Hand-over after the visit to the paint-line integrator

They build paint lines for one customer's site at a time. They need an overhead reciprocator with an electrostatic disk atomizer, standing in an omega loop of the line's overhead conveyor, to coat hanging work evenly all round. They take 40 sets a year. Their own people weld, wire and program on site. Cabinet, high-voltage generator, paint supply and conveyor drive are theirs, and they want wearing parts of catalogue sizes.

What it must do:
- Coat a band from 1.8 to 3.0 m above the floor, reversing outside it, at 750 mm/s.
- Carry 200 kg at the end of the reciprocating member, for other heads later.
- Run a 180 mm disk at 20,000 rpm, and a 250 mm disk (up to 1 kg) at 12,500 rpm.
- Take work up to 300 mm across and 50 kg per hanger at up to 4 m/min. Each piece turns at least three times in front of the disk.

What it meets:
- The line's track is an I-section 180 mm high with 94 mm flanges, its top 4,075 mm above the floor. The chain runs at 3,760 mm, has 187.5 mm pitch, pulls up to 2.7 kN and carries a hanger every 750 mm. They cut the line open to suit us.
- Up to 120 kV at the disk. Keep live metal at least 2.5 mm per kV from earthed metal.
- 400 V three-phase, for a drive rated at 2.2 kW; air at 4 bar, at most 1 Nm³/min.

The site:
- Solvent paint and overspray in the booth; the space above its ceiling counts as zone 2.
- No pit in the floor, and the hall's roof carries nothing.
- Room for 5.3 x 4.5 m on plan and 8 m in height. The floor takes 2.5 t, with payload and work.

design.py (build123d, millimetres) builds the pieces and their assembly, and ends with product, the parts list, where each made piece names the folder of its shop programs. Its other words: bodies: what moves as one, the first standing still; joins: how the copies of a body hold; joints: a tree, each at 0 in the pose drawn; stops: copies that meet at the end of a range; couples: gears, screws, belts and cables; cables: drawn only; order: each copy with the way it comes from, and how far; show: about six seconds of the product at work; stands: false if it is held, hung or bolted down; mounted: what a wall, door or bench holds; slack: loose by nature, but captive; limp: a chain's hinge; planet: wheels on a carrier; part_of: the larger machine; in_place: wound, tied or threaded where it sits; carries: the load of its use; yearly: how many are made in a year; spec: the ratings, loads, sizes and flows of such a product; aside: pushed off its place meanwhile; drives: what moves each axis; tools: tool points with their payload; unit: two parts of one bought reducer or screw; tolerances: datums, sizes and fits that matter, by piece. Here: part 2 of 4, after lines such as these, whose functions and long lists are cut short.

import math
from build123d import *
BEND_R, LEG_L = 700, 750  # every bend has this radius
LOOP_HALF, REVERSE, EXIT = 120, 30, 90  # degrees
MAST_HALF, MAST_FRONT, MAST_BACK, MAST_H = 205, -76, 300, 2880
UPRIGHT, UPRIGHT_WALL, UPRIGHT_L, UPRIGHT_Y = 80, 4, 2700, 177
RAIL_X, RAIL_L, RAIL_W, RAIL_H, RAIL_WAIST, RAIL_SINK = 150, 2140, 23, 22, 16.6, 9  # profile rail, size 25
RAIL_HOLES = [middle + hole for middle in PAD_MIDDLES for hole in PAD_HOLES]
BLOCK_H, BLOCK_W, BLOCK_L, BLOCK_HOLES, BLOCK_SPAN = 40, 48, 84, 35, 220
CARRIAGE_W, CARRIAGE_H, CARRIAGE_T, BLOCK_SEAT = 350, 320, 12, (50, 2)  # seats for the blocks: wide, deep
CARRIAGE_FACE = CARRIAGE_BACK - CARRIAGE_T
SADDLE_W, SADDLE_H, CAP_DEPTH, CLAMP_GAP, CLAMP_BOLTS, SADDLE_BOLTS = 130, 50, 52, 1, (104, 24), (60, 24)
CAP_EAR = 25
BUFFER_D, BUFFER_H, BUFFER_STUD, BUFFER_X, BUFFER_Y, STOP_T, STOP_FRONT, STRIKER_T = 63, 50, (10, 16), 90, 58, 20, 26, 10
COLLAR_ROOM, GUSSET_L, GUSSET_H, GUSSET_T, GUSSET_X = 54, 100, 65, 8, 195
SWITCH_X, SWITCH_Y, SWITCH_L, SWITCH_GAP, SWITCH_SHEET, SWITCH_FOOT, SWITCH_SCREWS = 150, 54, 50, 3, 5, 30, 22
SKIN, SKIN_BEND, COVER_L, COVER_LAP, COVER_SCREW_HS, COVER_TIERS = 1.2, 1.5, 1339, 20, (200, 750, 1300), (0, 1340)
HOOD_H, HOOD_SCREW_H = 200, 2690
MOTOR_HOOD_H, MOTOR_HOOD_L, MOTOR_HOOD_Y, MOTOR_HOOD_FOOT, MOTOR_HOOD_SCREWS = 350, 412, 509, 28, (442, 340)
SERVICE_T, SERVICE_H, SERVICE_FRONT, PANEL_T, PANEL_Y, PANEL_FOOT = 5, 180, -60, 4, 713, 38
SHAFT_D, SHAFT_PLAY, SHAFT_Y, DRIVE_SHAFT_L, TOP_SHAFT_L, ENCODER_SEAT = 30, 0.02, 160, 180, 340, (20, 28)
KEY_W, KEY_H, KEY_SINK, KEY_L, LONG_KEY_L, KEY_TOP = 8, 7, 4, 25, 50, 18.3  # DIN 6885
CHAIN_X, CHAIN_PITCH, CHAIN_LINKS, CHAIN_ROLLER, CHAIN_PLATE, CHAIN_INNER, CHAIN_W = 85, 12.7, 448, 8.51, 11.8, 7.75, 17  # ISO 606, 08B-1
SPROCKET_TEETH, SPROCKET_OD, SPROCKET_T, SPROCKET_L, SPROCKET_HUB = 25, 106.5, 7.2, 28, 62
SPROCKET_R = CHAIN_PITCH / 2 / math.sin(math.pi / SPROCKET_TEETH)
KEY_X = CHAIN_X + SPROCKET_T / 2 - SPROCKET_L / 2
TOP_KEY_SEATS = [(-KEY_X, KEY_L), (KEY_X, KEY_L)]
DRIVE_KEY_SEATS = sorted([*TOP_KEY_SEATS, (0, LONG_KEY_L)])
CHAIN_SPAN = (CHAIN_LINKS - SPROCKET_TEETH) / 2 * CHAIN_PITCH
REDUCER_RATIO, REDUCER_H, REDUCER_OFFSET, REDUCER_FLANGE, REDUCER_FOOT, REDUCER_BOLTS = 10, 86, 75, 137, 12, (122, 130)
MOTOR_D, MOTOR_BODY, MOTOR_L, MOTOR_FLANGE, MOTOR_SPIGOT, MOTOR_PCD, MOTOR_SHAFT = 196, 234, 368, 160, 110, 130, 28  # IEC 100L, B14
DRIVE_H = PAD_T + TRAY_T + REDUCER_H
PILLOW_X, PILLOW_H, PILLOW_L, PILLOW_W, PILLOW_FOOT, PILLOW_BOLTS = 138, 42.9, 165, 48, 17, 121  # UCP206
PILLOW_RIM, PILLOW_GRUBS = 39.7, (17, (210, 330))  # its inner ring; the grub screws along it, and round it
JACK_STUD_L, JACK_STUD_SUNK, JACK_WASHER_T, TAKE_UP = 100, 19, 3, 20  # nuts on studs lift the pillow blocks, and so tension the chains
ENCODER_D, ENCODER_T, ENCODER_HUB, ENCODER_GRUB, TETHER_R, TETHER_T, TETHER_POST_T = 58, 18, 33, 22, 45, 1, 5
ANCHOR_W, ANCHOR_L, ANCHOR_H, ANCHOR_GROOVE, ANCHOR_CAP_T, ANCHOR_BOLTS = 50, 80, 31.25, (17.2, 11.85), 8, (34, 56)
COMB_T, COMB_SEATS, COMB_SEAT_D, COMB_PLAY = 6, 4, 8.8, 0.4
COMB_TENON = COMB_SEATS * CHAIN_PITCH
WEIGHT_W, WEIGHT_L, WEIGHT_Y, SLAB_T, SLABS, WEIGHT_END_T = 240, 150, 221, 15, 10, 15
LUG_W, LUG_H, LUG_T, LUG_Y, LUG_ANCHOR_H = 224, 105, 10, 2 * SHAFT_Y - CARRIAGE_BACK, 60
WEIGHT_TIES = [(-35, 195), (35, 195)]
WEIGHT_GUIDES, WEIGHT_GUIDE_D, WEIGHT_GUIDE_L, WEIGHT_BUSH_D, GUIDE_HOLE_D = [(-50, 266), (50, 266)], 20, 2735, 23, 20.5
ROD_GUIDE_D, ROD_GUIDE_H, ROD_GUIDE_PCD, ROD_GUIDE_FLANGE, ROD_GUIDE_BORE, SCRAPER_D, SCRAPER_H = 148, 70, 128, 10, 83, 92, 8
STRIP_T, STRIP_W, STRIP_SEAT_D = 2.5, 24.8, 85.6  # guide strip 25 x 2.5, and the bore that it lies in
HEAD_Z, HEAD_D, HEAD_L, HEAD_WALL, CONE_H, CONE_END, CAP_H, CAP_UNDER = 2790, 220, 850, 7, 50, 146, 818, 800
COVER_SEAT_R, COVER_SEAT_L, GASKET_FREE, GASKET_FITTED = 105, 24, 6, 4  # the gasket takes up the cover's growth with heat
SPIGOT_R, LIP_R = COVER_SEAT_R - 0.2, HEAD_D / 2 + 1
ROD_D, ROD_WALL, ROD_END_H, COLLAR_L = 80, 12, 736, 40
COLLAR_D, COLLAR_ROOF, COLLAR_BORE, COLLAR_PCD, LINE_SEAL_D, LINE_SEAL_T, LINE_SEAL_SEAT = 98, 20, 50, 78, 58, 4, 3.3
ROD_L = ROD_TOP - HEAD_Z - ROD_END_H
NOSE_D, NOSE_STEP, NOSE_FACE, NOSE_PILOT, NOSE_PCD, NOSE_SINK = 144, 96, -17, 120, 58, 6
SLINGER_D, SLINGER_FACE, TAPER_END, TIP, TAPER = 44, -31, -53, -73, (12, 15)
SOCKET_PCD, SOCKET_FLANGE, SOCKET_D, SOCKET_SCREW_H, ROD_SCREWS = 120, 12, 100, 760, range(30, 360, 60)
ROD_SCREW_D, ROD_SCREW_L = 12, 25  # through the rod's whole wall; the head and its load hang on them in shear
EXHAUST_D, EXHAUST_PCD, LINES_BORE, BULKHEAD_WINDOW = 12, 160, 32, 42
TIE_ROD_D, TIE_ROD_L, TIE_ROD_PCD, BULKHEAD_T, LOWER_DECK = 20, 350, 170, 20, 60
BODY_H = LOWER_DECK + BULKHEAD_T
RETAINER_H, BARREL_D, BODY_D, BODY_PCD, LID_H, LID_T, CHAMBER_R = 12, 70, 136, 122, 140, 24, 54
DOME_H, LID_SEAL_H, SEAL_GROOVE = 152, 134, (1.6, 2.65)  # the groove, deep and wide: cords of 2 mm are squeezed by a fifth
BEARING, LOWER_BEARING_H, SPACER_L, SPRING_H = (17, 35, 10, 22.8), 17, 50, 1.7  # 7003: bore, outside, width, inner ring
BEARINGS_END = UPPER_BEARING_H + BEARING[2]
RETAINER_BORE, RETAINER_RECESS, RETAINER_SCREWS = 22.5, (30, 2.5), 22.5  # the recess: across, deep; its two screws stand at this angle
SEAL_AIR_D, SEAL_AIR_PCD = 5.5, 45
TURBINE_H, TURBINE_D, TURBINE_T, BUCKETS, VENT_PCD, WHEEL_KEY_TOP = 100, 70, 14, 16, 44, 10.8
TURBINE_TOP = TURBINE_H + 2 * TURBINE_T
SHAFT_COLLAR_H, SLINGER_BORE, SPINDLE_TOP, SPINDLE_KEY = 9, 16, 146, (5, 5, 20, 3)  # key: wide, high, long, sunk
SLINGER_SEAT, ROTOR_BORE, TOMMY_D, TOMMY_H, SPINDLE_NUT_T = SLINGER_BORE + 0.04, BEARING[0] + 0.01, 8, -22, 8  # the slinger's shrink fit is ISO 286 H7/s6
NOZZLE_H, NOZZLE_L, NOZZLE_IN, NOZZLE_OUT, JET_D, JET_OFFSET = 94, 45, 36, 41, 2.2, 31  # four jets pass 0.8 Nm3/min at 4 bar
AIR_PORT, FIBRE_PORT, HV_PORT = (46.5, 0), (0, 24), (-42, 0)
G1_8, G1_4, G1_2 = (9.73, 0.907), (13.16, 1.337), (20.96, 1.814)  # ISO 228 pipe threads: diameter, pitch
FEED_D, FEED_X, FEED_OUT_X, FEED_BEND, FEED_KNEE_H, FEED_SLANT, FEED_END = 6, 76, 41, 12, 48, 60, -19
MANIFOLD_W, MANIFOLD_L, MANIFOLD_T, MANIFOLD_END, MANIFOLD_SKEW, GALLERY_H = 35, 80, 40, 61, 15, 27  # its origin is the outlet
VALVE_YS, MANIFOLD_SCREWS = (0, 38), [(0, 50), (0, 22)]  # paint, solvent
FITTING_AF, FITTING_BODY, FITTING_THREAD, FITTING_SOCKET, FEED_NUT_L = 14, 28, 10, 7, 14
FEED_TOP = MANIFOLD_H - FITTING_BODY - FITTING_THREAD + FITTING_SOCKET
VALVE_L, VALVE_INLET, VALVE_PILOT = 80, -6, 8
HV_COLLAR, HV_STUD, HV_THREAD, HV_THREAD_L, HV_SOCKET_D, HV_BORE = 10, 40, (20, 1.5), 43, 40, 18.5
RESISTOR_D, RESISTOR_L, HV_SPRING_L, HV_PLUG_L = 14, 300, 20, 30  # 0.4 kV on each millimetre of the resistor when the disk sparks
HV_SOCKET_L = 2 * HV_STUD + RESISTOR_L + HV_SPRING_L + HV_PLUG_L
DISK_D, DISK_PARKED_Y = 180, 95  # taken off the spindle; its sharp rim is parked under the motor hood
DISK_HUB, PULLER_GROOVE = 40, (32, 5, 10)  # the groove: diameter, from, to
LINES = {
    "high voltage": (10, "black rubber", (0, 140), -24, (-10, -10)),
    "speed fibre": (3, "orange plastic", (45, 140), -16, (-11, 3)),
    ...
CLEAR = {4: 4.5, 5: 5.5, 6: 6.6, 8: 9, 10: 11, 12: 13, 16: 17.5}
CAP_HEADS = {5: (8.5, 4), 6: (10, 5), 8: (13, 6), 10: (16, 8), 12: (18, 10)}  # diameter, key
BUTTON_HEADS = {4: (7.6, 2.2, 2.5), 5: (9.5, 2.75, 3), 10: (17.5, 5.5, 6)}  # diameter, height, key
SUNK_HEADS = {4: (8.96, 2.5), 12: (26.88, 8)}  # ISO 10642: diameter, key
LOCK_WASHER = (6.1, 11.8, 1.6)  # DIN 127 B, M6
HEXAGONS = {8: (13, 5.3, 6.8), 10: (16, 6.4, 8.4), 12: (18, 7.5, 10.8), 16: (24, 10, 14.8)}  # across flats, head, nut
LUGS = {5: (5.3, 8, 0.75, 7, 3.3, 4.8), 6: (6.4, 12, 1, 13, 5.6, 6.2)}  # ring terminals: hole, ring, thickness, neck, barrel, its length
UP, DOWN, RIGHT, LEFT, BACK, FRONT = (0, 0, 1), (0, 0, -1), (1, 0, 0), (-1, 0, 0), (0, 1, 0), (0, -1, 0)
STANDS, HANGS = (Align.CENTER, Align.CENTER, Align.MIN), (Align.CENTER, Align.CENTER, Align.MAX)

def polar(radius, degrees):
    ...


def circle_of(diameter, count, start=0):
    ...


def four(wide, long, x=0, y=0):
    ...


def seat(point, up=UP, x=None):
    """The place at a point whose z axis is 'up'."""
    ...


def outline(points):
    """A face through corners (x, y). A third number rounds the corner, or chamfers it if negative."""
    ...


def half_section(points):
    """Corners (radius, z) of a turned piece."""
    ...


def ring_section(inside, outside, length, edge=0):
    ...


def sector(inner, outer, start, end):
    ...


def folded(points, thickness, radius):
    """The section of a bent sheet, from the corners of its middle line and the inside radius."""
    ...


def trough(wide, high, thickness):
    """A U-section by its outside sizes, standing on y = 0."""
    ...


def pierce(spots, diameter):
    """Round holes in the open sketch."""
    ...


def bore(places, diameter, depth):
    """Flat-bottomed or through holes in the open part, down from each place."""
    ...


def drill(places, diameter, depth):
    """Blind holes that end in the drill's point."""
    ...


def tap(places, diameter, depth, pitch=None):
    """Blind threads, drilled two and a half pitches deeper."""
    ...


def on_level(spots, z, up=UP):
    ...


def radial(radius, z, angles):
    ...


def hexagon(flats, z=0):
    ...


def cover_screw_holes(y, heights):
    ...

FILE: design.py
def mast_cover(deep):
    """Its origin lies on its outer face; its sides lap onto the uprights."""
    with BuildPart() as cover:
        extrude(trough(2 * (MAST_HALF + SKIN), deep - 1, SKIN), COVER_L)
        cover_screw_holes(deep - COVER_LAP, COVER_SCREW_HS)
    return cover.part


def make_upper_front_cover():
    return mast_cover(UPRIGHT_Y - MAST_FRONT + SKIN)


def make_upper_rear_cover():
    return mast_cover(MAST_BACK - UPRIGHT_Y + SKIN)


def make_lower_front_cover():
    with BuildPart() as cover:
        add(make_upper_front_cover())
        with Locations((MAST_HALF, UPRIGHT_Y - MAST_FRONT, 0)):
            Box(10, 2 * (UPRIGHT_Y + 30), SERVICE_H - 12, align=STANDS, mode=Mode.SUBTRACT)  # clears the service panel's glands
    return cover.part


def make_lower_rear_cover():
    with BuildPart() as cover:
        add(make_upper_rear_cover())
        with BuildSketch(Plane.XZ):
            RectangleRounded(350, 2 * (MOTOR_HOOD_H - 60), 20)  # motor and cables pass here
        extrude(amount=5, both=True, mode=Mode.SUBTRACT)
    return cover.part


def make_mast_hood():
    """Drawn open side up."""
    wide, long = 2 * (MAST_HALF + SKIN), MAST_BACK - MAST_FRONT + 2 * SKIN
    with BuildPart() as hood:
        extrude(Plane.XZ * trough(wide, HOOD_H, SKIN), long / 2 - SKIN - SKIN_BEND, both=True)
        extrude(Plane.YZ * trough(long, HOOD_H, SKIN), wide / 2 - SKIN - SKIN_BEND, both=True)
        for lap in (-COVER_LAP, COVER_LAP):
            cover_screw_holes(UPRIGHT_Y + lap - (MAST_BACK + MAST_FRONT) / 2, [MAST_H - HOOD_SCREW_H])
    return hood.part


def make_motor_hood():
    x, foot, top = MAST_HALF + SKIN / 2, MAST_HALF + MOTOR_HOOD_FOOT, MOTOR_HOOD_H - SKIN / 2
    with BuildPart() as hood:
        extrude(Plane.XZ * folded([(-foot, SKIN / 2), (-x, SKIN / 2), (-x, top), (x, top), (x, SKIN / 2), (foot, SKIN / 2)], SKIN, SKIN_BEND), MOTOR_HOOD_L / 2, both=True)
        with BuildSketch(Plane.YZ):
            with Locations((-80, DRIVE_H + REDUCER_OFFSET)), GridLocations(0, 20, 1, 8):
                SlotOverall(140, 8)  # the cooling air leaves here
        extrude(amount=foot, both=True, mode=Mode.SUBTRACT)
        bore(on_level(four(*MOTOR_HOOD_SCREWS), SKIN), 6, SKIN)
        bore([Pos(0, DISK_PARKED_Y, MOTOR_HOOD_H)], CLEAR[10], SKIN)
    return hood.part


# ---------------------------------------------------------------- lift drive
def keyway(z, long, wide=KEY_W, floor=SHAFT_D / 2 - KEY_SINK):
    """The outline of a key seat on the +x side of a shaft along z."""
    with BuildSketch(Plane.YZ.offset(floor)) as slot:
        with Locations((0, z)):
            SlotOverall(long, wide, rotation=90)
    return slot.sketch


def make_drive_shaft():
    with BuildPart() as shaft:
        Cylinder((SHAFT_D - SHAFT_PLAY) / 2, DRIVE_SHAFT_L)
        chamfer(shaft.edges().filter_by(GeomType.CIRCLE), 1)
        for z, long in DRIVE_KEY_SEATS:
            extrude(keyway(z, long), KEY_SINK, mode=Mode.SUBTRACT)
    return shaft.part


def make_top_shaft():
    r, end, stub = (SHAFT_D - SHAFT_PLAY) / 2, TOP_SHAFT_L / 2, (ENCODER_SEAT[0] - SHAFT_PLAY) / 2
    with BuildPart() as shaft:
        revolve(half_section([(0, -end), (r, -end, -1), (r, end, -1), (stub, end), (stub, end + ENCODER_SEAT[1], -1), (0, end + ENCODER_SEAT[1])]))
        for z, long in TOP_KEY_SEATS:
            extrude(keyway(z, long), KEY_SINK, mode=Mode.SUBTRACT)
    return shaft.part


def keyed_bore(long):
    Cylinder(SHAFT_D / 2, long, mode=Mode.SUBTRACT)
    with Locations((KEY_TOP / 2, 0, 0)):
        Box(KEY_TOP, KEY_W, long, mode=Mode.SUBTRACT)


def make_sprocket():
    """The teeth lie about z = 0, the hub toward +z; keyway and set screw at +x."""
    r, t, top, roller = SPROCKET_OD / 2, SPROCKET_T / 2, SPROCKET_L - SPROCKET_T / 2, CHAIN_ROLLER / 2 + 0.1
    root, flank = SPROCKET_R - roller / math.sin(math.radians(24)), math.tan(math.radians(24))
    with BuildPart() as sprocket:
        revolve(half_section([(0, -t), (r, -t, -1.5), (r, t, -1.5), (SPROCKET_HUB / 2, t), (SPROCKET_HUB / 2, top, -1), (0, top)]))
        with BuildSketch():
            with PolarLocations(0, SPROCKET_TEETH):
                add(outline([(root, 0, roller), (r + 0.5, (root - r - 0.5) * flank), (r + 0.5, (r + 0.5 - root) * flank)]))
        extrude(amount=t, both=True, mode=Mode.SUBTRACT)
        keyed_bore(2 * SPROCKET_L)
        bore(radial(SPROCKET_HUB / 2, SPROCKET_L / 2, [0]), 6, SPROCKET_HUB / 4)
    return sprocket.part


def make_lift_chain():
    """An endless chain round sprockets at x = 0 and x = CHAIN_SPAN; its plates are drawn as two bands."""
    quarter, rollers = SPROCKET_TEETH / 4, []
    for k in range(CHAIN_LINKS // 2):
        if k <= quarter:
            x, y = polar(SPROCKET_R, 180 - 360 * k / SPROCKET_TEETH)
        elif k < CHAIN_LINKS / 2 - quarter:
            x, y = (k - quarter) * CHAIN_PITCH, SPROCKET_R
        else:
            x, y = polar(SPROCKET_R, 360 * (CHAIN_LINKS / 2 - k) / SPROCKET_TEETH)
            x += CHAIN_SPAN
        rollers += [(x, y), (CHAIN_SPAN - x, -y)]
    with BuildPart() as chain:
        with BuildSketch(Plane.XY.offset(CHAIN_INNER / 2), Plane.XY.offset(-CHAIN_W / 2)):
            with Locations((CHAIN_SPAN / 2, 0)):
                SlotCenterToCenter(CHAIN_SPAN, 2 * SPROCKET_R + CHAIN_PLATE)
                SlotCenterToCenter(CHAIN_SPAN, 2 * SPROCKET_R - CHAIN_PLATE, mode=Mode.SUBTRACT)
        extrude(amount=(CHAIN_W - CHAIN_INNER) / 2)
        with Locations(*rollers):
            Cylinder(CHAIN_ROLLER / 2, CHAIN_INNER + 1)
    return chain.part


def make_reducer_housing():
    """Worm reducer, size 75: the output lies along x, the motor's flange faces +y."""
    mouth = seat((0, REDUCER_FLANGE, REDUCER_OFFSET), BACK)
    with BuildPart() as housing:
        extrude(Plane.YZ * outline([(-REDUCER_H, -REDUCER_H), (REDUCER_H, -REDUCER_H), (REDUCER_H, 119, 8), (-REDUCER_H, 119, 20)]), 50, both=True)
        Cylinder(55, 114, rotation=(0, 90, 0))
        with Locations((0, 0, -REDUCER_H)):
            Box(144, 2 * REDUCER_H, REDUCER_FOOT, align=STANDS)
        with Locations(mouth):
            Cylinder(MOTOR_FLANGE / 2, REDUCER_FOOT, align=HANGS)
            Cylinder(36, REDUCER_FLANGE - REDUCER_H + 10, align=HANGS)
        bore([mouth], MOTOR_SPIGOT, 4)
        bore([mouth], 42.1, 72)
        bore([mouth], 28, 205)
        bore([mouth * Pos(x, y) for x, y in circle_of(MOTOR_PCD, 4, 45)], CLEAR[8], REDUCER_FOOT)
        bore(on_level(four(*REDUCER_BOLTS), REDUCER_FOOT - REDUCER_H), CLEAR[10], REDUCER_FOOT)
        Cylinder(25.05, 114, rotation=(0, 90, 0), mode=Mode.SUBTRACT)
        Cylinder(64, 30.2, rotation=(0, 90, 0), mode=Mode.SUBTRACT)
    return housing.part


def make_reducer_wheel():
    long = 2 * KEY_X - SPROCKET_L
    with BuildPart() as wheel:
        Cylinder(25, long)
        Cylinder(61.5, 30)
        keyed_bore(long)
    return wheel.part


def make_reducer_worm():
    """Its hollow end takes the motor's shaft; z = 0 is the motor's flange."""
    with BuildPart() as worm:
        revolve(half_section([(MOTOR_SHAFT / 2, 4), (21, 4), (21, 71.9), (13, 71.9), (13, 204), (0, 204), (0, 62), (MOTOR_SHAFT / 2, 62)]))
        with Locations((0, 10, 4)):
            Box(KEY_W, 14.6, 58, align=STANDS, mode=Mode.SUBTRACT)
    return worm.part


def make_motor_housing():
    """The flange lies on z = 0, the terminal box faces +y."""
    with BuildPart() as housing:
        with BuildSketch(Plane.XY.offset(-52)):
            Circle(0.44 * MOTOR_D)
            with PolarLocations(0.45 * MOTOR_D, 28):
                Rectangle(0.1 * MOTOR_D, 4)
        extrude(amount=52 - MOTOR_BODY)
        revolve(half_section([(0, 3.5), (MOTOR_SPIGOT / 2, 3.5, -0.5), (MOTOR_SPIGOT / 2, 0), (MOTOR_FLANGE / 2, 0), (MOTOR_FLANGE / 2, -40), (94, -50), (94, -70), (0, -70)]))
        with Locations((0, 112, -125)):
            Box(105, 68, 105)
        with Locations((0, 146, -125)):
            Box(109, 8, 109)
        bore(on_level(circle_of(MOTOR_PCD, 4, 45), 0), 8, 15)
        bore([Pos(0, 0, 4)], MOTOR_SHAFT + 0.1, MOTOR_L)
        bore([Pos(0, 0, -69.9)], 99, 130.2)  # the stator's bore
    return housing.part


def make_motor_rotor():
    """Shaft with key, squirrel cage, brake disc and fan."""
    with BuildPart() as rotor:
        with Locations((0, 0, 60)):
            Cylinder(MOTOR_SHAFT / 2, MOTOR_L + 40, align=HANGS)
        with Locations((0, 13, 32)):
            Box(KEY_W, 8, 50)
        with Locations((0, 0, -70)):
            Cylinder(49, 130, align=HANGS)
        with Locations((0, 0, -MOTOR_BODY - 0.1)):
            Cylinder(59, 10, align=HANGS)
        with Locations((0, 0, 40 - MOTOR_L)), PolarLocations(45, 7):
            Box(66, 3, 32)
    return rotor.part


def make_motor_brake():
    """Spring-applied, on the rear shield: armature plate and coil body behind the disc."""
    with BuildPart() as brake:
        revolve(half_section([(62, -MOTOR_BODY), (74, -MOTOR_BODY), (74, -MOTOR_BODY - 55, -1.5), (21.5, -MOTOR_BODY - 55), (21.5, -MOTOR_BODY - 10.3), (62, -MOTOR_BODY - 10.3)]))
    return brake.part


def make_motor_cowl():
    r = MOTOR_D / 2
    with BuildPart() as cowl:
        revolve(half_section([(0, -MOTOR_L), (r, -MOTOR_L, 12), (r, -MOTOR_BODY), (r - 2, -MOTOR_BODY), (r - 2, 2 - MOTOR_L, 10), (0, 2 - MOTOR_L)]))
        with BuildSketch(Plane.XY.offset(-MOTOR_L)):
            with PolarLocations(55, 18):
                Rectangle(48, 7)
        extrude(amount=2, mode=Mode.SUBTRACT)
    return cowl.part


def make_pillow_block():
    """The foot lies on z = 0, the shaft along y."""
    with BuildPart() as block:
        with BuildSketch():
            RectangleRounded(PILLOW_L, PILLOW_W, 14)
            with GridLocations(PILLOW_BOLTS, 0, 2, 1):
                SlotOverall(21, 17, mode=Mode.SUBTRACT)
        extrude(amount=PILLOW_FOOT)
        extrude(Plane.XZ * outline([(-41, 8), (41, 8), (41, PILLOW_H + 41, 41), (-41, PILLOW_H + 41, 41)]), 15.5, both=True)
        with Locations(seat((0, 0, PILLOW_H), BACK)):
            Cylinder(19.9, PILLOW_W, mode=Mode.SUBTRACT)
            Cylinder(24.05, 10.1, mode=Mode.SUBTRACT)
        bore([seat((0, 15.5 * way[1], PILLOW_H), way) for way in (FRONT, BACK)], 58, 6)
        with Locations(Pos(0, 0, PILLOW_H) * Rot(0, 40, 0) * Pos(0, 0, 40)):
            Cylinder(3, 8, align=STANDS)  # grease nipple
    return block.part


def make_pillow_ring():
    """The inner ring with its row of balls; two grub screws in its long end lock it to the shaft."""
    with BuildPart() as ring:
        with Locations((0, 0, -16)):
            Cylinder(PILLOW_RIM / 2, 38, align=STANDS)
        Cylinder(24, 10)
        Cylinder(SHAFT_D / 2, PILLOW_W, mode=Mode.SUBTRACT)
        bore(radial(PILLOW_RIM / 2, *PILLOW_GRUBS), 6, 6)
    return ring.part


def make_encoder_hub():
    """The hollow shaft of the encoder, with its row of balls."""
    with BuildPart() as hub:
        Cylinder(ENCODER_HUB / 2, ENCODER_GRUB + 4.5, align=STANDS)
        with Locations((0, 0, ENCODER_T / 2)):
            Cylinder(ENCODER_HUB / 2 + 2, 4)
        Hole(ENCODER_SEAT[0] / 2)
        bore(radial(ENCODER_HUB / 2, ENCODER_GRUB, [90]), 4, 10)
    return hub.part


def make_encoder_body():
    """It rides on its hub. The slot in its tether lets the shaft rise as the chains are tensioned."""
    with BuildPart() as body:
        with BuildSketch():
            add(outline([(0, -TAKE_UP - 8), (TETHER_R + 9, -TAKE_UP - 8, 4), (TETHER_R + 9, 12, 4), (0, 12)]))
            with Locations((TETHER_R, 2 - TAKE_UP / 2)):
                SlotCenterToCenter(TAKE_UP + 4, 6.5, rotation=90, mode=Mode.SUBTRACT)
        extrude(amount=TETHER_T)
        Cylinder(ENCODER_D / 2, ENCODER_T, align=STANDS)
        Hole(ENCODER_HUB / 2 + 0.05)
        with Locations((0, 0, ENCODER_T / 2)):
            Cylinder(ENCODER_HUB / 2 + 2.05, 4.1, mode=Mode.SUBTRACT)
    return body.part


def rail_section(play=0):
    w, n, h = RAIL_W / 2 + play, RAIL_WAIST / 2 + play, RAIL_H
    side = [(w, 0), (w, 0.45 * h), (n, 0.58 * h), (n, 0.68 * h), (w, 0.8 * h), (w, h + play, -1)]
    return Plane.YZ * outline(side + [(-p[0], *p[1:]) for p in side[::-1]])


def make_rail():
    with BuildPart() as rail:
        extrude(rail_section(), RAIL_L / 2, both=True)
        with Locations(*[(x, 0, RAIL_H) for x in RAIL_HOLES]):
            CounterBoreHole(3.5, 5.5, RAIL_SINK, RAIL_H)
    return rail.part


def make_rail_block():
    with BuildPart() as block:
        with Locations((0, 0, 5.5)):
            Box(58, BLOCK_W, BLOCK_H - 5.5, align=STANDS)
            Box(BLOCK_L, BLOCK_W - 1.5, BLOCK_H - 7.5, align=STANDS)  # end caps and wipers
        extrude(rail_section(0.05), BLOCK_L, both=True, mode=Mode.SUBTRACT)
        bore(on_level(four(BLOCK_HOLES, BLOCK_HOLES), BLOCK_H), 6, 8)
    return block.part


def block_holes():
    return [hole for x, y in four(2 * RAIL_X, BLOCK_SPAN) for hole in four(BLOCK_HOLES, BLOCK_HOLES, x, y)]


def saddle_holes():
    return [hole for side in (-1, 1) for hole in four(*SADDLE_BOLTS, y=side * BLOCK_SPAN / 2)]


def anchor_holes(y=0):
    return [hole for side in (-1, 1) for hole in four(*ANCHOR_BOLTS, side * CHAIN_X, y)]


def make_carriage_plate():
    """The seats of the four blocks are milled in one plane after the strikers are welded on."""
    with BuildPart() as plate:
        with BuildSketch():
            RectangleRounded(CARRIAGE_W, CARRIAGE_H, 6)
            RectangleRounded(96, 140, 20, mode=Mode.SUBTRACT)
            pierce(block_holes(), CLEAR[6])
            pierce(saddle_holes(), CLEAR[8])
            pierce(anchor_holes(), 6)
        extrude(amount=CARRIAGE_T)
        with GridLocations(2 * RAIL_X, 0, 2, 1):
            Box(BLOCK_SEAT[0], CARRIAGE_H, BLOCK_SEAT[1], align=STANDS, mode=Mode.SUBTRACT)
    return plate.part


def make_striker():
    """Welded along each end of the carriage plate, to meet the buffers with their whole faces."""
    with BuildPart() as striker:
        with BuildSketch():
            RectangleRounded(2 * BUFFER_X + BUFFER_D, BUFFER_D, 6)
            pierce([(0, -BUFFER_Y)], 2 * COLLAR_ROOM)
        extrude(amount=STRIKER_T)
    return striker.part


def make_clamp_saddle():
    """The half of a rod clamp that is screwed to the carriage."""
    with BuildPart() as saddle:
        with BuildSketch():
            add(outline([(-SADDLE_W / 2, CLAMP_GAP), (SADDLE_W / 2, CLAMP_GAP), (SADDLE_W / 2, CARRIAGE_FACE, -20), (-SADDLE_W / 2, CARRIAGE_FACE, -20)]))
            pierce([(0, 0)], ROD_D)
        extrude(amount=SADDLE_H / 2, both=True)
        tap([seat((x, CLAMP_GAP, z), FRONT) for x, z in four(*CLAMP_BOLTS)], 8, 22)
        tap([seat((x, CARRIAGE_FACE, z), BACK) for x, z in four(*SADDLE_BOLTS)], 8, 22)
    return saddle.part


def make_clamp_cap():
    with BuildPart() as cap:
        with BuildSketch():
            add(outline([(SADDLE_W / 2, -CLAMP_GAP), (SADDLE_W / 2, -CAP_DEPTH, -4), (-SADDLE_W / 2, -CAP_DEPTH, -4), (-SADDLE_W / 2, -CLAMP_GAP)]))
            pierce([(0, 0)], ROD_D)
        extrude(amount=SADDLE_H / 2, both=True)
        with Locations(*[seat((x, -CAP_DEPTH, z), FRONT) for x, z in four(*CLAMP_BOLTS)]):
            CounterBoreHole(CLEAR[8] / 2, 7.5, CAP_DEPTH - CAP_EAR, CAP_DEPTH)
    return cap.part


def make_chain_anchor():
    """A strand of chain lies in its groove, along y. The cap shuts it in, and holds the comb in its rollers."""
    with BuildPart() as anchor:
        Box(ANCHOR_W, ANCHOR_L, ANCHOR_H, align=STANDS)
        with Locations((0, 0, ANCHOR_H)):
            Box(ANCHOR_GROOVE[0], ANCHOR_L, ANCHOR_GROOVE[1], align=HANGS, mode=Mode.SUBTRACT)
        bore(on_level(four(*ANCHOR_BOLTS), ANCHOR_H), CLEAR[6], ANCHOR_H)
    return anchor.part


def make_chain_comb():
    """Four rollers lie between its teeth, and its tenon stands in the cap; y = 0 is the cap's underside."""
    tenon, end, high = COMB_TENON / 2, COMB_TENON / 2 + 1.8, ANCHOR_GROOVE[1] - COMB_PLAY
    with BuildPart() as comb:
        with BuildSketch():
            add(outline([(-tenon, -ANCHOR_CAP_T, -1), (tenon, -ANCHOR_CAP_T, -1), (tenon, 0), (end, 0), (end, high), (-end, high), (-end, 0), (-tenon, 0)]))
            with Locations((0, CHAIN_PLATE)), GridLocations(CHAIN_PITCH, 0, COMB_SEATS, 1):
                SlotCenterToCenter(CHAIN_PLATE, COMB_SEAT_D, rotation=90, mode=Mode.SUBTRACT)
        extrude(amount=COMB_T)
    return comb.part


def make_anchor_cap():
    with BuildPart() as cap:
        with BuildSketch():
            RectangleRounded(ANCHOR_W + 4, ANCHOR_L, 4)
            Rectangle(COMB_T + COMB_PLAY, COMB_TENON + COMB_PLAY, mode=Mode.SUBTRACT)
            pierce(four(*ANCHOR_BOLTS), CLEAR[6])
        extrude(amount=ANCHOR_CAP_T)
    return cap.part


def weight_plate(thickness, tie_hole, guide_hole):
    """Its origin is the counterweight's middle. The rear strands of the chains pass through the notches."""
    with BuildPart() as plate:
        with BuildSketch():
            RectangleRounded(WEIGHT_W, WEIGHT_L, 8)
            with Locations(*[(side * CHAIN_X, -WEIGHT_L / 2) for side in (-1, 1)]):
                RectangleRounded(34, 2 * (SHAFT_Y + SPROCKET_R + 14 - WEIGHT_Y) + WEIGHT_L, 10, mode=Mode.SUBTRACT)
            pierce([(x, y - WEIGHT_Y) for x, y in WEIGHT_TIES], tie_hole)
            pierce([(x, y - WEIGHT_Y) for x, y in WEIGHT_GUIDES], guide_hole)
        extrude(amount=thickness)
    return plate.part


def make_weight_slab():
    return weight_plate(SLAB_T, CLEAR[12], WEIGHT_BUSH_D + 2)


def make_weight_end_plate():
    return weight_plate(WEIGHT_END_T, CLEAR[12], WEIGHT_BUSH_D)


def make_weight_lug():
    with BuildPart() as lug:
        with BuildSketch():
            add(outline([(-LUG_W / 2, 0), (LUG_W / 2, 0), (LUG_W / 2, LUG_H, 6), (-LUG_W / 2, LUG_H, 6)]))
            pierce(anchor_holes(LUG_ANCHOR_H), 6)
        extrude(amount=LUG_T)
    return lug.part


def make_weight_guide():
    with BuildPart() as guide:
        Cylinder(WEIGHT_GUIDE_D / 2, WEIGHT_GUIDE_L, align=STANDS)
        tap([seat((0, 0, 0), DOWN)], 10, 20)
    return guide.part


def make_weight_bush():
    """A clip bearing: its barb catches behind the end plate."""
    r, inner, barb = WEIGHT_BUSH_D / 2, WEIGHT_GUIDE_D / 2 + 0.05, -WEIGHT_END_T - 0.3
    with BuildPart() as bush:
        revolve(half_section([(inner, barb - 3), (r - 0.4, barb - 3), (r + 0.4, barb), (r, barb), (r, 0), (15, 0), (15, 1.5), (inner, 1.5)]))
    return bush.part


def make_buffer():
    with BuildPart() as buffer:
        revolve(half_section([*shank(*BUFFER_STUD), (BUFFER_D / 2, 0), (BUFFER_D / 2, BUFFER_H, 5), (0, BUFFER_H)]))
    return buffer.part


def make_limit_switch():
    """An inductive barrel switch, M12 x 1; its face is z = 0."""
    with BuildPart() as switch:
        Cylinder(6, SWITCH_L, align=STANDS)
    return switch.part


# ---------------------------------------------------------------- rod
def make_rod_guide():
    """Its wide holes let it centre itself on the rod before it is tightened. The guide strips go in from below, up to a ledge. The scraper keeps them in, and the base plate the scraper."""
    r, inner, strip, ledge = SCRAPER_D / 2, ROD_GUIDE_BORE / 2, STRIP_SEAT_D / 2, SCRAPER_H + 2 * STRIP_W + 0.2
    with BuildPart() as guide:
        revolve(half_section([(r, 0, -0.5), (ROD_GUIDE_D / 2, 0, -0.5), (ROD_GUIDE_D / 2, ROD_GUIDE_FLANGE, -0.5), (52, ROD_GUIDE_FLANGE), (52, ROD_GUIDE_H, -1), (inner, ROD_GUIDE_H, -1),
                              (inner, ledge), (strip, ledge), (strip, SCRAPER_H, -0.5), (r, SCRAPER_H)]))
        bore(on_level(circle_of(ROD_GUIDE_PCD, 4, 45), ROD_GUIDE_FLANGE), CLEAR[8], ROD_GUIDE_FLANGE)
    return guide.part


def make_guide_strip():
    """Cut from stock and curled to fit the guide's bore. Carbon or metal in it would rub off on the insulating rod."""
    r = STRIP_SEAT_D / 2 - 0.02
    with BuildPart() as strip:
        extrude(sector(r - STRIP_T, r, -87, 267), STRIP_W)
    return strip.part


def make_scraper():
    """Its lip faces the booth, and wipes the rod before the guide strips. Drawn as moulded: case and lip are a little tight."""
    case, lip = SCRAPER_D / 2 + 0.1, ROD_D / 2 - 0.4
    with BuildPart() as scraper:
        revolve(half_section([(ROD_D / 2 + 2, 0), (case, 0), (case, SCRAPER_H), (ROD_D / 2 + 3, SCRAPER_H), (lip, SCRAPER_H + 3), (lip, SCRAPER_H + 1)]))
    return scraper.part


def make_rod():
    """The insulator between head and earth: a void-free glass-epoxy tube, dark from a carbon-free dye in its resin. Clear epoxy seals skin, bore and cut ends."""
    with BuildPart() as rod:
        revolve(ring_section(ROD_D - 2 * ROD_WALL, ROD_D, ROD_L))
        bore(radial(ROD_D / 2, SOCKET_SCREW_H - ROD_END_H, ROD_SCREWS), ROD_SCREW_D, ROD_WALL + 2)
    return rod.part


def make_rod_collar():
    """Bonded to the rod's top. It rests on the upper clamp, and carries the line seal and the carrier's post."""
    r, top = ROD_D / 2 + 0.1, COLLAR_L + COLLAR_ROOF
    with BuildPart() as collar:
        revolve(half_section([(r, 0, -1), (COLLAR_D / 2, 0, -1), (COLLAR_D / 2, top, -1), (LINE_SEAL_D / 2, top, -0.5), (LINE_SEAL_D / 2, top - LINE_SEAL_SEAT),
                              (COLLAR_BORE / 2, top - LINE_SEAL_SEAT), (COLLAR_BORE / 2, COLLAR_L), (r, COLLAR_L)]))
        tap(on_level(circle_of(COLLAR_PCD, 4, 45), top), 5, 13.5)
    return collar.part


def make_line_seal():
    """Holds the lines clear of the metal and shuts the rod round them, so that no air or vapour from the head reaches the mast. Drawn as cut: a little wider and thicker than its seat."""
    with BuildPart() as seal:
        with BuildSketch():
            Circle(LINE_SEAL_D / 2 + 0.3)
            for line, _, _, _, spot in LINES.values():
                pierce([spot], line)
        extrude(amount=LINE_SEAL_T)
    return seal.part


def make_rod_socket():
    """Like the screws and studs of the head's frame it is an insulator: all the metal in the head is at the disk's voltage, and none floats."""
    r, flange, hub, foot = ROD_D / 2 + 0.1, CAP_UNDER - SOCKET_FLANGE, SOCKET_D / 2, ROD_END_H - 6
    with BuildPart() as socket:
        revolve(half_section([(ROD_D / 2 - ROD_WALL, foot, -2), (hub, foot, -1), (hub, flange), (70, flange, -0.5), (70, CAP_UNDER, -0.5), (r, CAP_UNDER, -1), (r, ROD_END_H), (ROD_D / 2 - ROD_WALL, ROD_END_H)]))
        bore(on_level(circle_of(SOCKET_PCD, 6), CAP_UNDER), CLEAR[8], SOCKET_FLANGE)
        bore(radial(hub, SOCKET_SCREW_H, ROD_SCREWS), CLEAR[ROD_SCREW_D], 14)
    return socket.part


# ---------------------------------------------------------------- head; its turned pieces are drawn at their heights in the head
def tie_rod_spots():
    return circle_of(TIE_ROD_PCD, 3, 60)

def make_top_cap():
    """The turbine's spent air purges the cover, and leaves into the booth through six holes."""
    r = ROD_D / 2 + 0.2
    with BuildPart() as cap:
        revolve(half_section([(r, CAP_UNDER, -1), (SPIGOT_R, CAP_UNDER, -1), (SPIGOT_R, CAP_H), (LIP_R, CAP_H), (LIP_R, HEAD_L, 22), (r, HEAD_L, -1)]))
        tap(on_level(circle_of(SOCKET_PCD, 6) + tie_rod_spots(), CAP_UNDER, DOWN), 8, 22)
        bore(on_level(circle_of(EXHAUST_PCD, 6, 30), HEAD_L), EXHAUST_D, HEAD_L - CAP_UNDER)
    return cap.part


def make_head_cover():
    long = CAP_H - CONE_H - GASKET_FITTED
    with BuildPart() as cover:
        revolve(ring_section(HEAD_D - 2 * HEAD_WALL, HEAD_D, long))
        bore([seat((0, 0, 0), DOWN), Pos(0, 0, long)], 2 * COVER_SEAT_R, COVER_SEAT_L)
        chamfer([edge for edge in cover.edges().filter_by(GeomType.CIRCLE) if edge.radius == COVER_SEAT_R and round(edge.arc_center.Z) in (0, long)], 1)
    return cover.part


def make_cone_cap():
    inner = SPIGOT_R - 6
    with BuildPart() as cone:
        revolve(half_section([(NOSE_PILOT / 2, 0, -0.5), (CONE_END / 2, 0), (LIP_R, CONE_H - 6, 12), (LIP_R, CONE_H, -1), (SPIGOT_R, CONE_H), (SPIGOT_R, CONE_H + 22, -1), (inner, CONE_H + 22, -1), (inner, CONE_H - 8), (CONE_END / 2 - 2, 10), (NOSE_PILOT / 2, 10)]))
    return cone.part


def make_tie_rod():
    with BuildPart() as rod:
        Cylinder(TIE_ROD_D / 2, TIE_ROD_L, align=STANDS)
        tap([seat((0, 0, 0), DOWN), Pos(0, 0, TIE_ROD_L)], 8, 23)
    return rod.part


def make_valve_bulkhead():
    """Air hose and fibre pass through the middle, the high-voltage socket through one window, and spent air through the other two."""
    top = Pos(FEED_X, 0, BULKHEAD_T) * Rot(0, 0, MANIFOLD_SKEW)
    with BuildPart() as bulkhead:
        revolve(ring_section(LINES_BORE, HEAD_D - 2 * HEAD_WALL - 2, BULKHEAD_T, 1))
        bore(on_level(tie_rod_spots(), BULKHEAD_T), 8.4, BULKHEAD_T)
        bore(on_level([polar(-HV_PORT[0], a) for a in (90, 180, 270)], BULKHEAD_T), BULKHEAD_WINDOW, BULKHEAD_T)
        bore([top], 18, BULKHEAD_T)
        bore([top * Pos(*spot) for spot in MANIFOLD_SCREWS], CLEAR[5], BULKHEAD_T)
    return bulkhead.part


def make_turbine_bulkhead():
    with BuildPart() as bulkhead:
        revolve(ring_section(BARREL_D + 0.2, 2 * SPIGOT_R - 12.6, BULKHEAD_T, 1))
        bore(on_level(tie_rod_spots(), BULKHEAD_T), CLEAR[8], BULKHEAD_T)
        bore(on_level([*circle_of(BODY_PCD, 4, 45), (FEED_X, 0)], BULKHEAD_T), CLEAR[6], BULKHEAD_T)
    return bulkhead.part


def make_turbine_housing():
    """Both bearings slide in one bore. Four holes lead seal air from the wheel chamber past them; the ring chamber lies round the nozzle ring."""
    r, roof = BEARING[1] / 2 + 0.005, BEARINGS_END + SPRING_H
    with BuildPart() as housing:
        revolve(half_section([(r, LOWER_BEARING_H, -0.5), (BARREL_D / 2, LOWER_BEARING_H, -0.5), (BARREL_D / 2, BODY_H), (BODY_D / 2, BODY_H, -1), (BODY_D / 2, LID_H, -0.5), (CHAMBER_R, LID_H, -1), (CHAMBER_R, NOZZLE_H + 6),
                              (NOZZLE_OUT, NOZZLE_H + 6, -0.5), (NOZZLE_OUT, NOZZLE_H), (12, NOZZLE_H), (12, roof), (r, roof)]))
        tap(on_level(circle_of(BODY_PCD, 6, 30), LID_H), 5, 13)
        tap(on_level(circle_of(BODY_PCD, 4, 45), BODY_H, DOWN), 6, 13)
        tap(on_level(circle_of(NOSE_PCD, 4, 45), LOWER_BEARING_H, DOWN), 5, 14)
        tap(on_level(circle_of(NOSE_PCD, 2, RETAINER_SCREWS), LOWER_BEARING_H, DOWN), 4, 13)
        bore(on_level(circle_of(SEAL_AIR_PCD, 4), NOZZLE_H), SEAL_AIR_D, NOZZLE_H - LOWER_BEARING_H)
    return housing.part


def make_bearing_retainer():
    """Carries the lower bearing. Its grooves bring seal air under that bearing, so that none blows through the grease; the air leaves along the slinger and keeps paint out."""
    (recess, deep), top = RETAINER_RECESS, LOWER_BEARING_H
    with BuildPart() as retainer:
        revolve(half_section([(RETAINER_BORE / 2, RETAINER_H, -0.3), (BARREL_D / 2, RETAINER_H, -0.5), (BARREL_D / 2, top, -0.3), (recess / 2, top), (recess / 2, top - deep), (RETAINER_BORE / 2, top - deep)]))
        with BuildSketch(Plane.XY.offset(top)):
            with PolarLocations(0, 2, angular_range=180):
                SlotCenterToCenter(SEAL_AIR_PCD, SEAL_AIR_D + 1)
        extrude(amount=-deep, mode=Mode.SUBTRACT)
        bore(on_level(circle_of(NOSE_PCD, 4, 45), top), CLEAR[5], top - RETAINER_H)
        with Locations(*on_level(circle_of(NOSE_PCD, 2, RETAINER_SCREWS), RETAINER_H, DOWN)):
            CounterSinkHole(CLEAR[4] / 2, SUNK_HEADS[4][0] / 2, counter_sink_angle=90)
    return retainer.part


def jets():
    """Two tangential jets for each wheel; each place looks back out along its jet. They blow clockwise from above, so that drag tightens the disk's nut."""
    return [Rot(0, 0, turn + 90 * k) * seat((-JET_OFFSET, -NOZZLE_OUT, TURBINE_H + (k + 0.5) * TURBINE_T - NOZZLE_H), FRONT) for k in (0, 1) for turn in (45, 225)]


def make_nozzle_ring():
    """Its foot is pressed into the housing; its head is sealed in the lid, so that all the air passes the jets."""
    r, floor, low = NOZZLE_OUT + 0.045, NOZZLE_OUT + 0.1 - SEAL_GROOVE[0], LID_SEAL_H - NOZZLE_H
    with BuildPart() as ring:
        revolve(half_section([(NOZZLE_IN, 0, -0.5), (r, 0, -0.5), (r, low), (floor, low), (floor, low + SEAL_GROOVE[1]), (r, low + SEAL_GROOVE[1]), (r, NOZZLE_L, -0.5), (NOZZLE_IN, NOZZLE_L, -0.5)]))
        bore(jets(), JET_D, NOZZLE_OUT)
    return ring.part


def make_turbine_lid():
    """Air comes in over the ring chamber and leaves through the muffler in the middle."""
    r, under, top, ring = CHAMBER_R - 0.05, LID_H - 9, LID_H + LID_T, NOZZLE_H + NOZZLE_L + 0.3
    floor, groove_top = CHAMBER_R - SEAL_GROOVE[0], LID_SEAL_H + SEAL_GROOVE[1]
    with BuildPart() as lid:
        revolve(half_section([(G1_2[0] / 2, top), (G1_2[0] / 2, DOME_H), (NOZZLE_IN - 2, DOME_H), (NOZZLE_IN - 2, ring), (NOZZLE_OUT + 0.1, ring), (NOZZLE_OUT + 0.1, under, -0.8), (r, under, -0.8),
                              (r, LID_SEAL_H), (floor, LID_SEAL_H), (floor, groove_top), (r, groove_top), (r, LID_H), (BODY_D / 2, LID_H, -0.5), (BODY_D / 2, top, -1)]))
        bore(on_level(circle_of(BODY_PCD, 6, 30), top), CLEAR[5], LID_T)
        tap(on_level([AIR_PORT], top), G1_4[0], 9, G1_4[1])
        bore(on_level([AIR_PORT], top), 7, top - under)
        bore(on_level([FIBRE_PORT], top), 6, LID_T)
        tap(on_level([HV_PORT], top), 8, 12)
    return lid.part


def make_nose():
    r = SLINGER_D / 2 + 0.5
    with BuildPart() as nose:
        revolve(half_section([(r, NOSE_FACE, -0.5), (NOSE_STEP / 2, NOSE_FACE, -1), (NOSE_STEP / 2, -4), (NOSE_D / 2, -4, -1), (NOSE_D / 2, 0), (NOSE_PILOT / 2 - 0.2, 0), (NOSE_PILOT / 2 - 0.2, LOWER_BEARING_H + 3, -1),
                              (BARREL_D / 2 + 0.05, LOWER_BEARING_H + 3, -0.5), (BARREL_D / 2 + 0.05, RETAINER_H), (r, RETAINER_H)]))
        with Locations(*on_level(circle_of(NOSE_PCD, 4, 45), NOSE_FACE, DOWN)):
            CounterBoreHole(CLEAR[5] / 2, 4.75, NOSE_SINK, RETAINER_H - NOSE_FACE)
        bore([seat((FEED_OUT_X, 0, NOSE_FACE), DOWN)], FEED_D + 0.4, 40)
    return nose.part


def make_spindle():
    """From below: disk thread M10 x 1, disk taper, slinger seat, collar, journal, and thread M16 x 1.5 for two nuts that lock each other.

    The two keys lie opposite. The whole rotor is balanced to G2.5 in two planes, slinger and upper wheel, and its pieces are match-marked."""
    r, press, end = BEARING[0] / 2, SLINGER_SEAT / 2, TURBINE_TOP - 2.5
    with BuildPart() as spindle:
        revolve(half_section([(0, TIP), (5, TIP, -0.8), (5, TAPER_END - 2), (4.2, TAPER_END - 2), (4.2, TAPER_END), (TAPER[0] / 2, TAPER_END), (TAPER[1] / 2, SLINGER_FACE), (press, SLINGER_FACE + 1), (press, SHAFT_COLLAR_H), (11, SHAFT_COLLAR_H),
                              (11, LOWER_BEARING_H), (r, LOWER_BEARING_H), (r, end, -0.5), (6.9, end), (6.9, TURBINE_TOP), (8, TURBINE_TOP), (8, SPINDLE_TOP, -1), (0, SPINDLE_TOP)]))
        for turn in (0, 180):
            extrude(Rot(0, 0, turn) * keyway(TURBINE_H + TURBINE_T, SPINDLE_KEY[2], SPINDLE_KEY[0], r - SPINDLE_KEY[3]), SPINDLE_KEY[3], mode=Mode.SUBTRACT)
    return spindle.part


def make_bearing_spacer():
    with BuildPart() as spacer:
        revolve(ring_section(ROTOR_BORE, 22.5, SPACER_L, 0.3))
    return spacer.part


def make_wheel_spacer():
    with BuildPart() as spacer:
        revolve(ring_section(ROTOR_BORE, 22.5, TURBINE_H - BEARINGS_END, 0.3))
    return spacer.part


def bucket():
    """A pocket in the wheel's rim: the jet runs up its long side and strikes its round end."""
    r = TURBINE_D / 2
    return outline([(r + 2, -3), (r - 7, -3, 2.2), (r + 2, 9)])


def make_turbine_wheel():
    """Spent air passes through the six holes, which the speed pickup counts."""
    with BuildPart() as wheel:
        revolve(ring_section(ROTOR_BORE, TURBINE_D, TURBINE_T, 0.3))
        with BuildSketch():
            with PolarLocations(0, BUCKETS):
                add(bucket())
            with PolarLocations(VENT_PCD / 2, 6):
                Circle(4)
            Rectangle(2 * WHEEL_KEY_TOP, SPINDLE_KEY[0])  # two keyways to DIN 6885
        extrude(amount=TURBINE_T, mode=Mode.SUBTRACT)
    return wheel.part


def make_slinger():
    """Shrunk onto the spindle for good; the bearings come off at the other end. A tommy bar in either of two holes holds it while a nut is tightened."""
    with BuildPart() as slinger:
        revolve(half_section([(SLINGER_BORE / 2, SLINGER_FACE, -0.5), (SLINGER_D / 2, SLINGER_FACE, -3), (SLINGER_D / 2, SHAFT_COLLAR_H, -0.5), (SLINGER_BORE / 2, SHAFT_COLLAR_H, -0.8)]))
        drill(radial(SLINGER_D / 2, TOMMY_H, (30, 210)), TOMMY_D, 10)
    return slinger.part


def make_disk():
    """Paint lands in the dish, runs out over the top and leaves at the bevelled rim. A puller hooks into the hub's groove to draw it off its taper.

    It is balanced to G2.5 on a mandrel. The hub's end is z = 0."""
    high, hub, (groove, low, up) = SLINGER_FACE - TAPER_END, DISK_HUB / 2, PULLER_GROOVE
    with BuildPart() as disk:
        revolve(half_section([(TAPER[0] / 2 - 0.05, 0), (hub, 0, -1), (hub, low), (groove / 2, low), (groove / 2, up), (hub, up), (hub, 14), (50, 16),
                              (DISK_D / 2 - 8, high + 1), (DISK_D / 2, high + 3.6), (DISK_D / 2, high + 4), (60, high + 4), (50, high), (TAPER[1] / 2 - 0.05, high)]))
    return disk.part


def make_feed_tube():
    drop = (FEED_X - FEED_OUT_X) / math.tan(math.radians(FEED_SLANT))
    with BuildPart() as tube:
        with BuildLine(Plane.XZ):
            FilletPolyline((FEED_X, FEED_TOP), (FEED_X, FEED_KNEE_H), (FEED_OUT_X, FEED_KNEE_H - drop), (FEED_OUT_X, FEED_END), radius=FEED_BEND)
        with BuildSketch(Plane((FEED_X, 0, FEED_TOP))):
            Circle(FEED_D / 2)
            Circle(FEED_D / 2 - 1, mode=Mode.SUBTRACT)
        sweep()
    return tube.part


def make_manifold():
    """Solvent enters at the gallery's far end and runs through the pocket under the paint valve, where the outlet lies: it sweeps all that paint wets."""
    with BuildPart() as manifold:
        with Locations((0, MANIFOLD_END - MANIFOLD_L / 2)):
            Box(MANIFOLD_W, MANIFOLD_L, MANIFOLD_T, align=STANDS)
        valves, outlet, end = on_level([(0, y) for y in VALVE_YS], MANIFOLD_T), [seat((0, 0, 0), DOWN)], [seat((0, MANIFOLD_END, GALLERY_H), BACK)]
        tap(valves, G1_4[0], 9, G1_4[1])
        tap(outlet, G1_8[0], 8, G1_8[1])
        tap(end, 10, 10, 1)
        drill(end, 6, MANIFOLD_END)
        bore(outlet, 4, GALLERY_H)
        tap(on_level(MANIFOLD_SCREWS, 0, DOWN), 5, 11.5)
    return manifold.part


def make_feed_fitting():
    """Its long hexagon reaches through the valve bulkhead, so that one spanner holds it there while another turns the nut."""
    end = FITTING_BODY + FITTING_THREAD
    with BuildPart() as fitting:
        revolve(half_section([*shank(G1_8[0], 6), (5, 0), (5, end, -0.5), (0, end)]))
        extrude(hexagon(FITTING_AF), FITTING_BODY)
        Hole(2)
        bore([Pos(0, 0, end)], FEED_D, FITTING_SOCKET)
    return fitting.part


def make_feed_nut():
    """With its ferrule, which seats on z = 0."""
    with BuildPart() as nut:
        extrude(hexagon(FITTING_AF, 2 - FITTING_THREAD), FEED_NUT_L)
        Hole(FEED_D / 2)
        bore([Pos()], 10, FITTING_THREAD)
    return nut.part


def make_valve():
    """An air-piloted needle valve: outlet in the threaded foot, push-in inlet and pilot ports on top."""
    with BuildPart() as valve:
        revolve(half_section([(0, -7), (G1_4[0] / 2, -7, -0.7), (G1_4[0] / 2, 10), (15, 10, -2), (15, VALVE_L - 14, -2), (0, VALVE_L - 14)]))
        extrude(hexagon(22), 10)
        with Locations((VALVE_INLET, 0, VALVE_L)):
            Cylinder(6.8, 14, align=HANGS)
        with Locations((VALVE_PILOT, 0, VALVE_L)):
            Cylinder(4.5, 14, align=HANGS)
        bore([Pos(VALVE_INLET, 0, VALVE_L)], 8, 40)
        bore([Pos(VALVE_PILOT, 0, VALVE_L)], 4, 14)
        bore([seat((0, 0, -7), DOWN)], 6, VALVE_L - 25)
    return valve.part


def make_hv_contact():
    """M8 into the turbine's lid, M20 x 1.5 into the socket, and M5 for the resistor."""
    top, r = HV_COLLAR + HV_STUD, HV_THREAD[0] / 2
    with BuildPart() as contact:
        revolve(half_section([(0, -10), (4, -10, -0.8), (4, -2), (3.1, -2), (3.1, 0), (17, 0, -0.5), (17, HV_COLLAR, -0.5), (r - 1.1, HV_COLLAR), (r - 1.1, HV_COLLAR + 2.5), (r, HV_COLLAR + 2.5), (r, top, -1), (0, top)]))
        tap([Pos(0, 0, top)], 5, 8)
    return contact.part


def make_hv_socket():
    with BuildPart() as socket:
        revolve(ring_section(HV_BORE, HV_SOCKET_D, HV_SOCKET_L))
        bore([seat((0, 0, 0), DOWN), Pos(0, 0, HV_SOCKET_L)], HV_THREAD[0], HV_THREAD_L)
    return socket.part


def make_hv_resistor():
    with BuildPart() as resistor:
        revolve(half_section([(0, -6), (2.5, -6), (2.5, 0), (RESISTOR_D / 2, 0), (RESISTOR_D / 2, RESISTOR_L, -0.5), (0, RESISTOR_L)]))
    return resistor.part


def make_hv_potting():
    """Poured round the resistor up to its top cap, so that no air lies along it."""
    with BuildPart() as potting:
        revolve(ring_section(RESISTOR_D, HV_BORE, RESISTOR_L - 3))
    return potting.part


def make_hv_plug():
    """Ends the cable. The gland presses it onto the contact spring, in a bore packed with insulating grease."""
    with BuildPart() as plug:
        revolve(half_section([*shank(10, 6), (9, 0, -0.5), (9, HV_PLUG_L), (5, HV_PLUG_L), (5, 5), (0, 5)]))
    return plug.part


def make_muffler():
    with BuildPart() as muffler:
        revolve(half_section([(7, -9), (G1_2[0] / 2, -9, -1), (G1_2[0] / 2, 8), (12, 8), (12, 65, 4), (0, 65), (0, 60), (7, 60)]))
        extrude(hexagon(24), 8)
        bore([Pos(0, 0, 8)], 14, 8)
    return muffler.part


def make_wave_spring():
    """3 mm high when free; drawn a little into its seat."""
    waves = [Edge.make_spline([(*polar(r, 10 * k), (SPRING_H - 0.2) / 2 * (1 + math.cos(math.radians(30 * k)))) for k in range(36)], periodic=True) for r in (14.5, 17.3)]
    with BuildPart() as spring:
        extrude(Face.make_surface_from_curves(*waves), 0.4, dir=UP)
    return spring.part


def make_o_ring(inside):
    with BuildPart() as ring:
        Torus(inside / 2 + 1, 1)
    return ring.part


# ---------------------------------------------------------------- standard parts
def shank(d, long):
    return [(0, -long), (d / 2, -long, -0.5), (d / 2, 0)]


def make_cap_screw(d, long):
    head, key = CAP_HEADS[d]
    with BuildPart() as screw:
        revolve(half_section([*shank(d, long), (head / 2, 0), (head / 2, d, -0.5), (0, d)]))
        extrude(hexagon(key, 0.45 * d), d, mode=Mode.SUBTRACT)
    return screw.part


def make_button_screw(d, long):
    head, high, key = BUTTON_HEADS[d]
    with BuildPart() as screw:
        revolve(half_section([*shank(d, long), (head / 2, 0), (head / 2, high, 0.8 * high), (0, high)]))
        extrude(hexagon(key, 0.35 * high), high, mode=Mode.SUBTRACT)
    return screw.part


def make_sunk_screw(d, long):
    head, key = SUNK_HEADS[d]
    with BuildPart() as screw:
        revolve(half_section([*shank(d, long)[:2], (d / 2, (d - head) / 2), (head / 2, 0), (0, 0)]))
        extrude(hexagon(key), -0.4 * d, mode=Mode.SUBTRACT)
    return screw.part


def make_bolt(d, long):
    with BuildPart() as bolt:
        revolve(half_section([*shank(d, long), (0, 0)]))
        extrude(hexagon(HEXAGONS[d][0]), HEXAGONS[d][1])
    return bolt.part


def make_set_screw(d, long, socket=True):
    with BuildPart() as screw:
        revolve(half_section([*shank(d, long), (0, 0)]))
        if socket:
            extrude(hexagon(d / 2), -d / 2, mode=Mode.SUBTRACT)
    return screw.part


def make_nut(d, high=None):
    with BuildPart() as nut:
        extrude(hexagon(HEXAGONS[d][0]), high or HEXAGONS[d][2])
        Hole(d / 2)
    return nut.part


def make_lock_nut(d):
    """With a nylon insert."""
    flats, _, high = HEXAGONS[d]
    with BuildPart() as nut:
        extrude(hexagon(flats), high)
        Cylinder(0.44 * flats, high + 0.3 * d, align=STANDS)
        Hole(d / 2)
    return nut.part


def make_lug(d):
    """A crimp ring terminal; the wire leaves along x."""
    hole, ring, thick, neck, barrel, long = LUGS[d]
    with BuildPart() as lug:
        with BuildSketch():
            Circle(ring / 2)
            Rectangle(neck, 0.85 * barrel, align=(Align.MIN, Align.CENTER))
            pierce([(0, 0)], hole)
        extrude(amount=thick)
        with BuildSketch(Plane.YZ.offset(neck - 0.8)):
            Circle(barrel / 2, align=(Align.CENTER, Align.MIN))
            pierce([(0, barrel / 2)], barrel - 2 * thick)
        extrude(amount=long)
    return lug.part


def make_flange_nut():
    with BuildPart() as nut:
        extrude(hexagon(15), 10)
        Cylinder(10.9, 2, align=STANDS)
        Hole(5)
    return nut.part


def make_washer(inside, outside, thick):
    with BuildPart() as washer:
        revolve(ring_section(inside, outside, thick))
    return washer.part


def make_lock_washer():
    """Split, and drawn pressed flat."""
    inside, outside, thick = LOCK_WASHER
    with BuildPart() as washer:
        extrude(sector(inside / 2, outside / 2, 95, 445), thick)
    return washer.part


def make_key(wide, high, long):
    with BuildPart() as key:
        with BuildSketch():
            SlotOverall(long, wide)
        extrude(amount=high)
    return key.part


def ball_row(bearing, play=0):
    """The section that the balls sweep in the inner raceway."""
    r, z, half = bearing[3] / 2, bearing[2] / 2, 2 + play
    return half_section([(r - 1 - play, z - half), (r + 1, z - half), (r + 1, z + half), (r - 1 - play, z + half)])


def make_inner_ring(bearing):
    with BuildPart() as ring:
        revolve(ring_section(bearing[0], bearing[3], bearing[2], 0.3))
        revolve(ball_row(bearing, 0.1), mode=Mode.SUBTRACT)
    return ring.part


def make_outer_ring(bearing):
    """With its balls and shields, which lie a little below its faces."""
    _, outside, wide, inner = bearing
    a, b, c = inner / 2 + 0.05, outside / 2 - 3, outside / 2
    with BuildPart() as ring:
        revolve(half_section([(a, 0.3), (b, 0.3), (b, 0), (c, 0, -0.3), (c, wide, -0.3), (b, wide), (b, wide - 0.3), (a, wide - 0.3)]))
        revolve(ball_row(bearing))
    return ring.part


def make_circlip(groove, free, thick):
    """Between the groove's diameter and its free edge, with two lugs at the gap."""
    lugs = [polar(groove / 2 + math.copysign(2.6, free - groove), a) for a in (-72, -108)]
    with BuildPart() as clip:
        with BuildSketch():
            add(sector(min(groove, free) / 2, max(groove, free) / 2, -72, 252))
            with Locations(*lugs):
                Circle(2.2)
            pierce(lugs, 2)
        extrude(amount=thick)
    return clip.part


def make_fitting(thread, long, flats, high, passage, socket=None):
    """A screwed-in gland, socket or tube fitting; its hexagon seats on z = 0. socket: diameter and depth of its mouth."""
    with BuildPart() as fitting:
        revolve(half_section([*shank(thread, long), (flats / 2 - 0.3, 0), (flats / 2 - 0.3, high, flats / 12), (0, high)]))
        extrude(hexagon(flats), 5)
        if passage:
            Hole(passage / 2)
        if socket:
            bore([Pos(0, 0, high)], *socket)
    return fitting.part


def make_gland(thread):
    return make_fitting(thread, 7, thread + 3 + (thread == 20), 23, {12: 4.4, 16: 10.4, 20: 12.4}[thread])


def make_plug():
    with BuildPart() as plug:
        revolve(half_section([*shank(10, 8), (7, 0), (7, 3, -0.5), (0, 3)]))
        extrude(hexagon(5, -2), 5, mode=Mode.SUBTRACT)
    return plug.part


# ---------------------------------------------------------------- the conveyor's way
def track_point(way):
    """The track's middle line, so far from the loop's apex; the left leg is positive."""
    x, y, heading, left = 0, BEND_R, math.pi, abs(way)
    for long, turn in ((BEND_R * math.radians(LOOP_HALF), 1), (BEND_R * math.radians(REVERSE), -1), (LEG_L, 0), (BEND_R * math.radians(EXIT), -1), (math.inf, 0)):
        run = min(long, left)
        swing = turn * run / BEND_R
        chord = 2 * BEND_R * math.sin(run / BEND_R / 2) if turn else run
        x, y = x + chord * math.cos(heading + swing / 2), y + chord * math.sin(heading + swing / 2)
        heading, left = heading + swing, left - run
    return (x if way >= 0 else -x), y
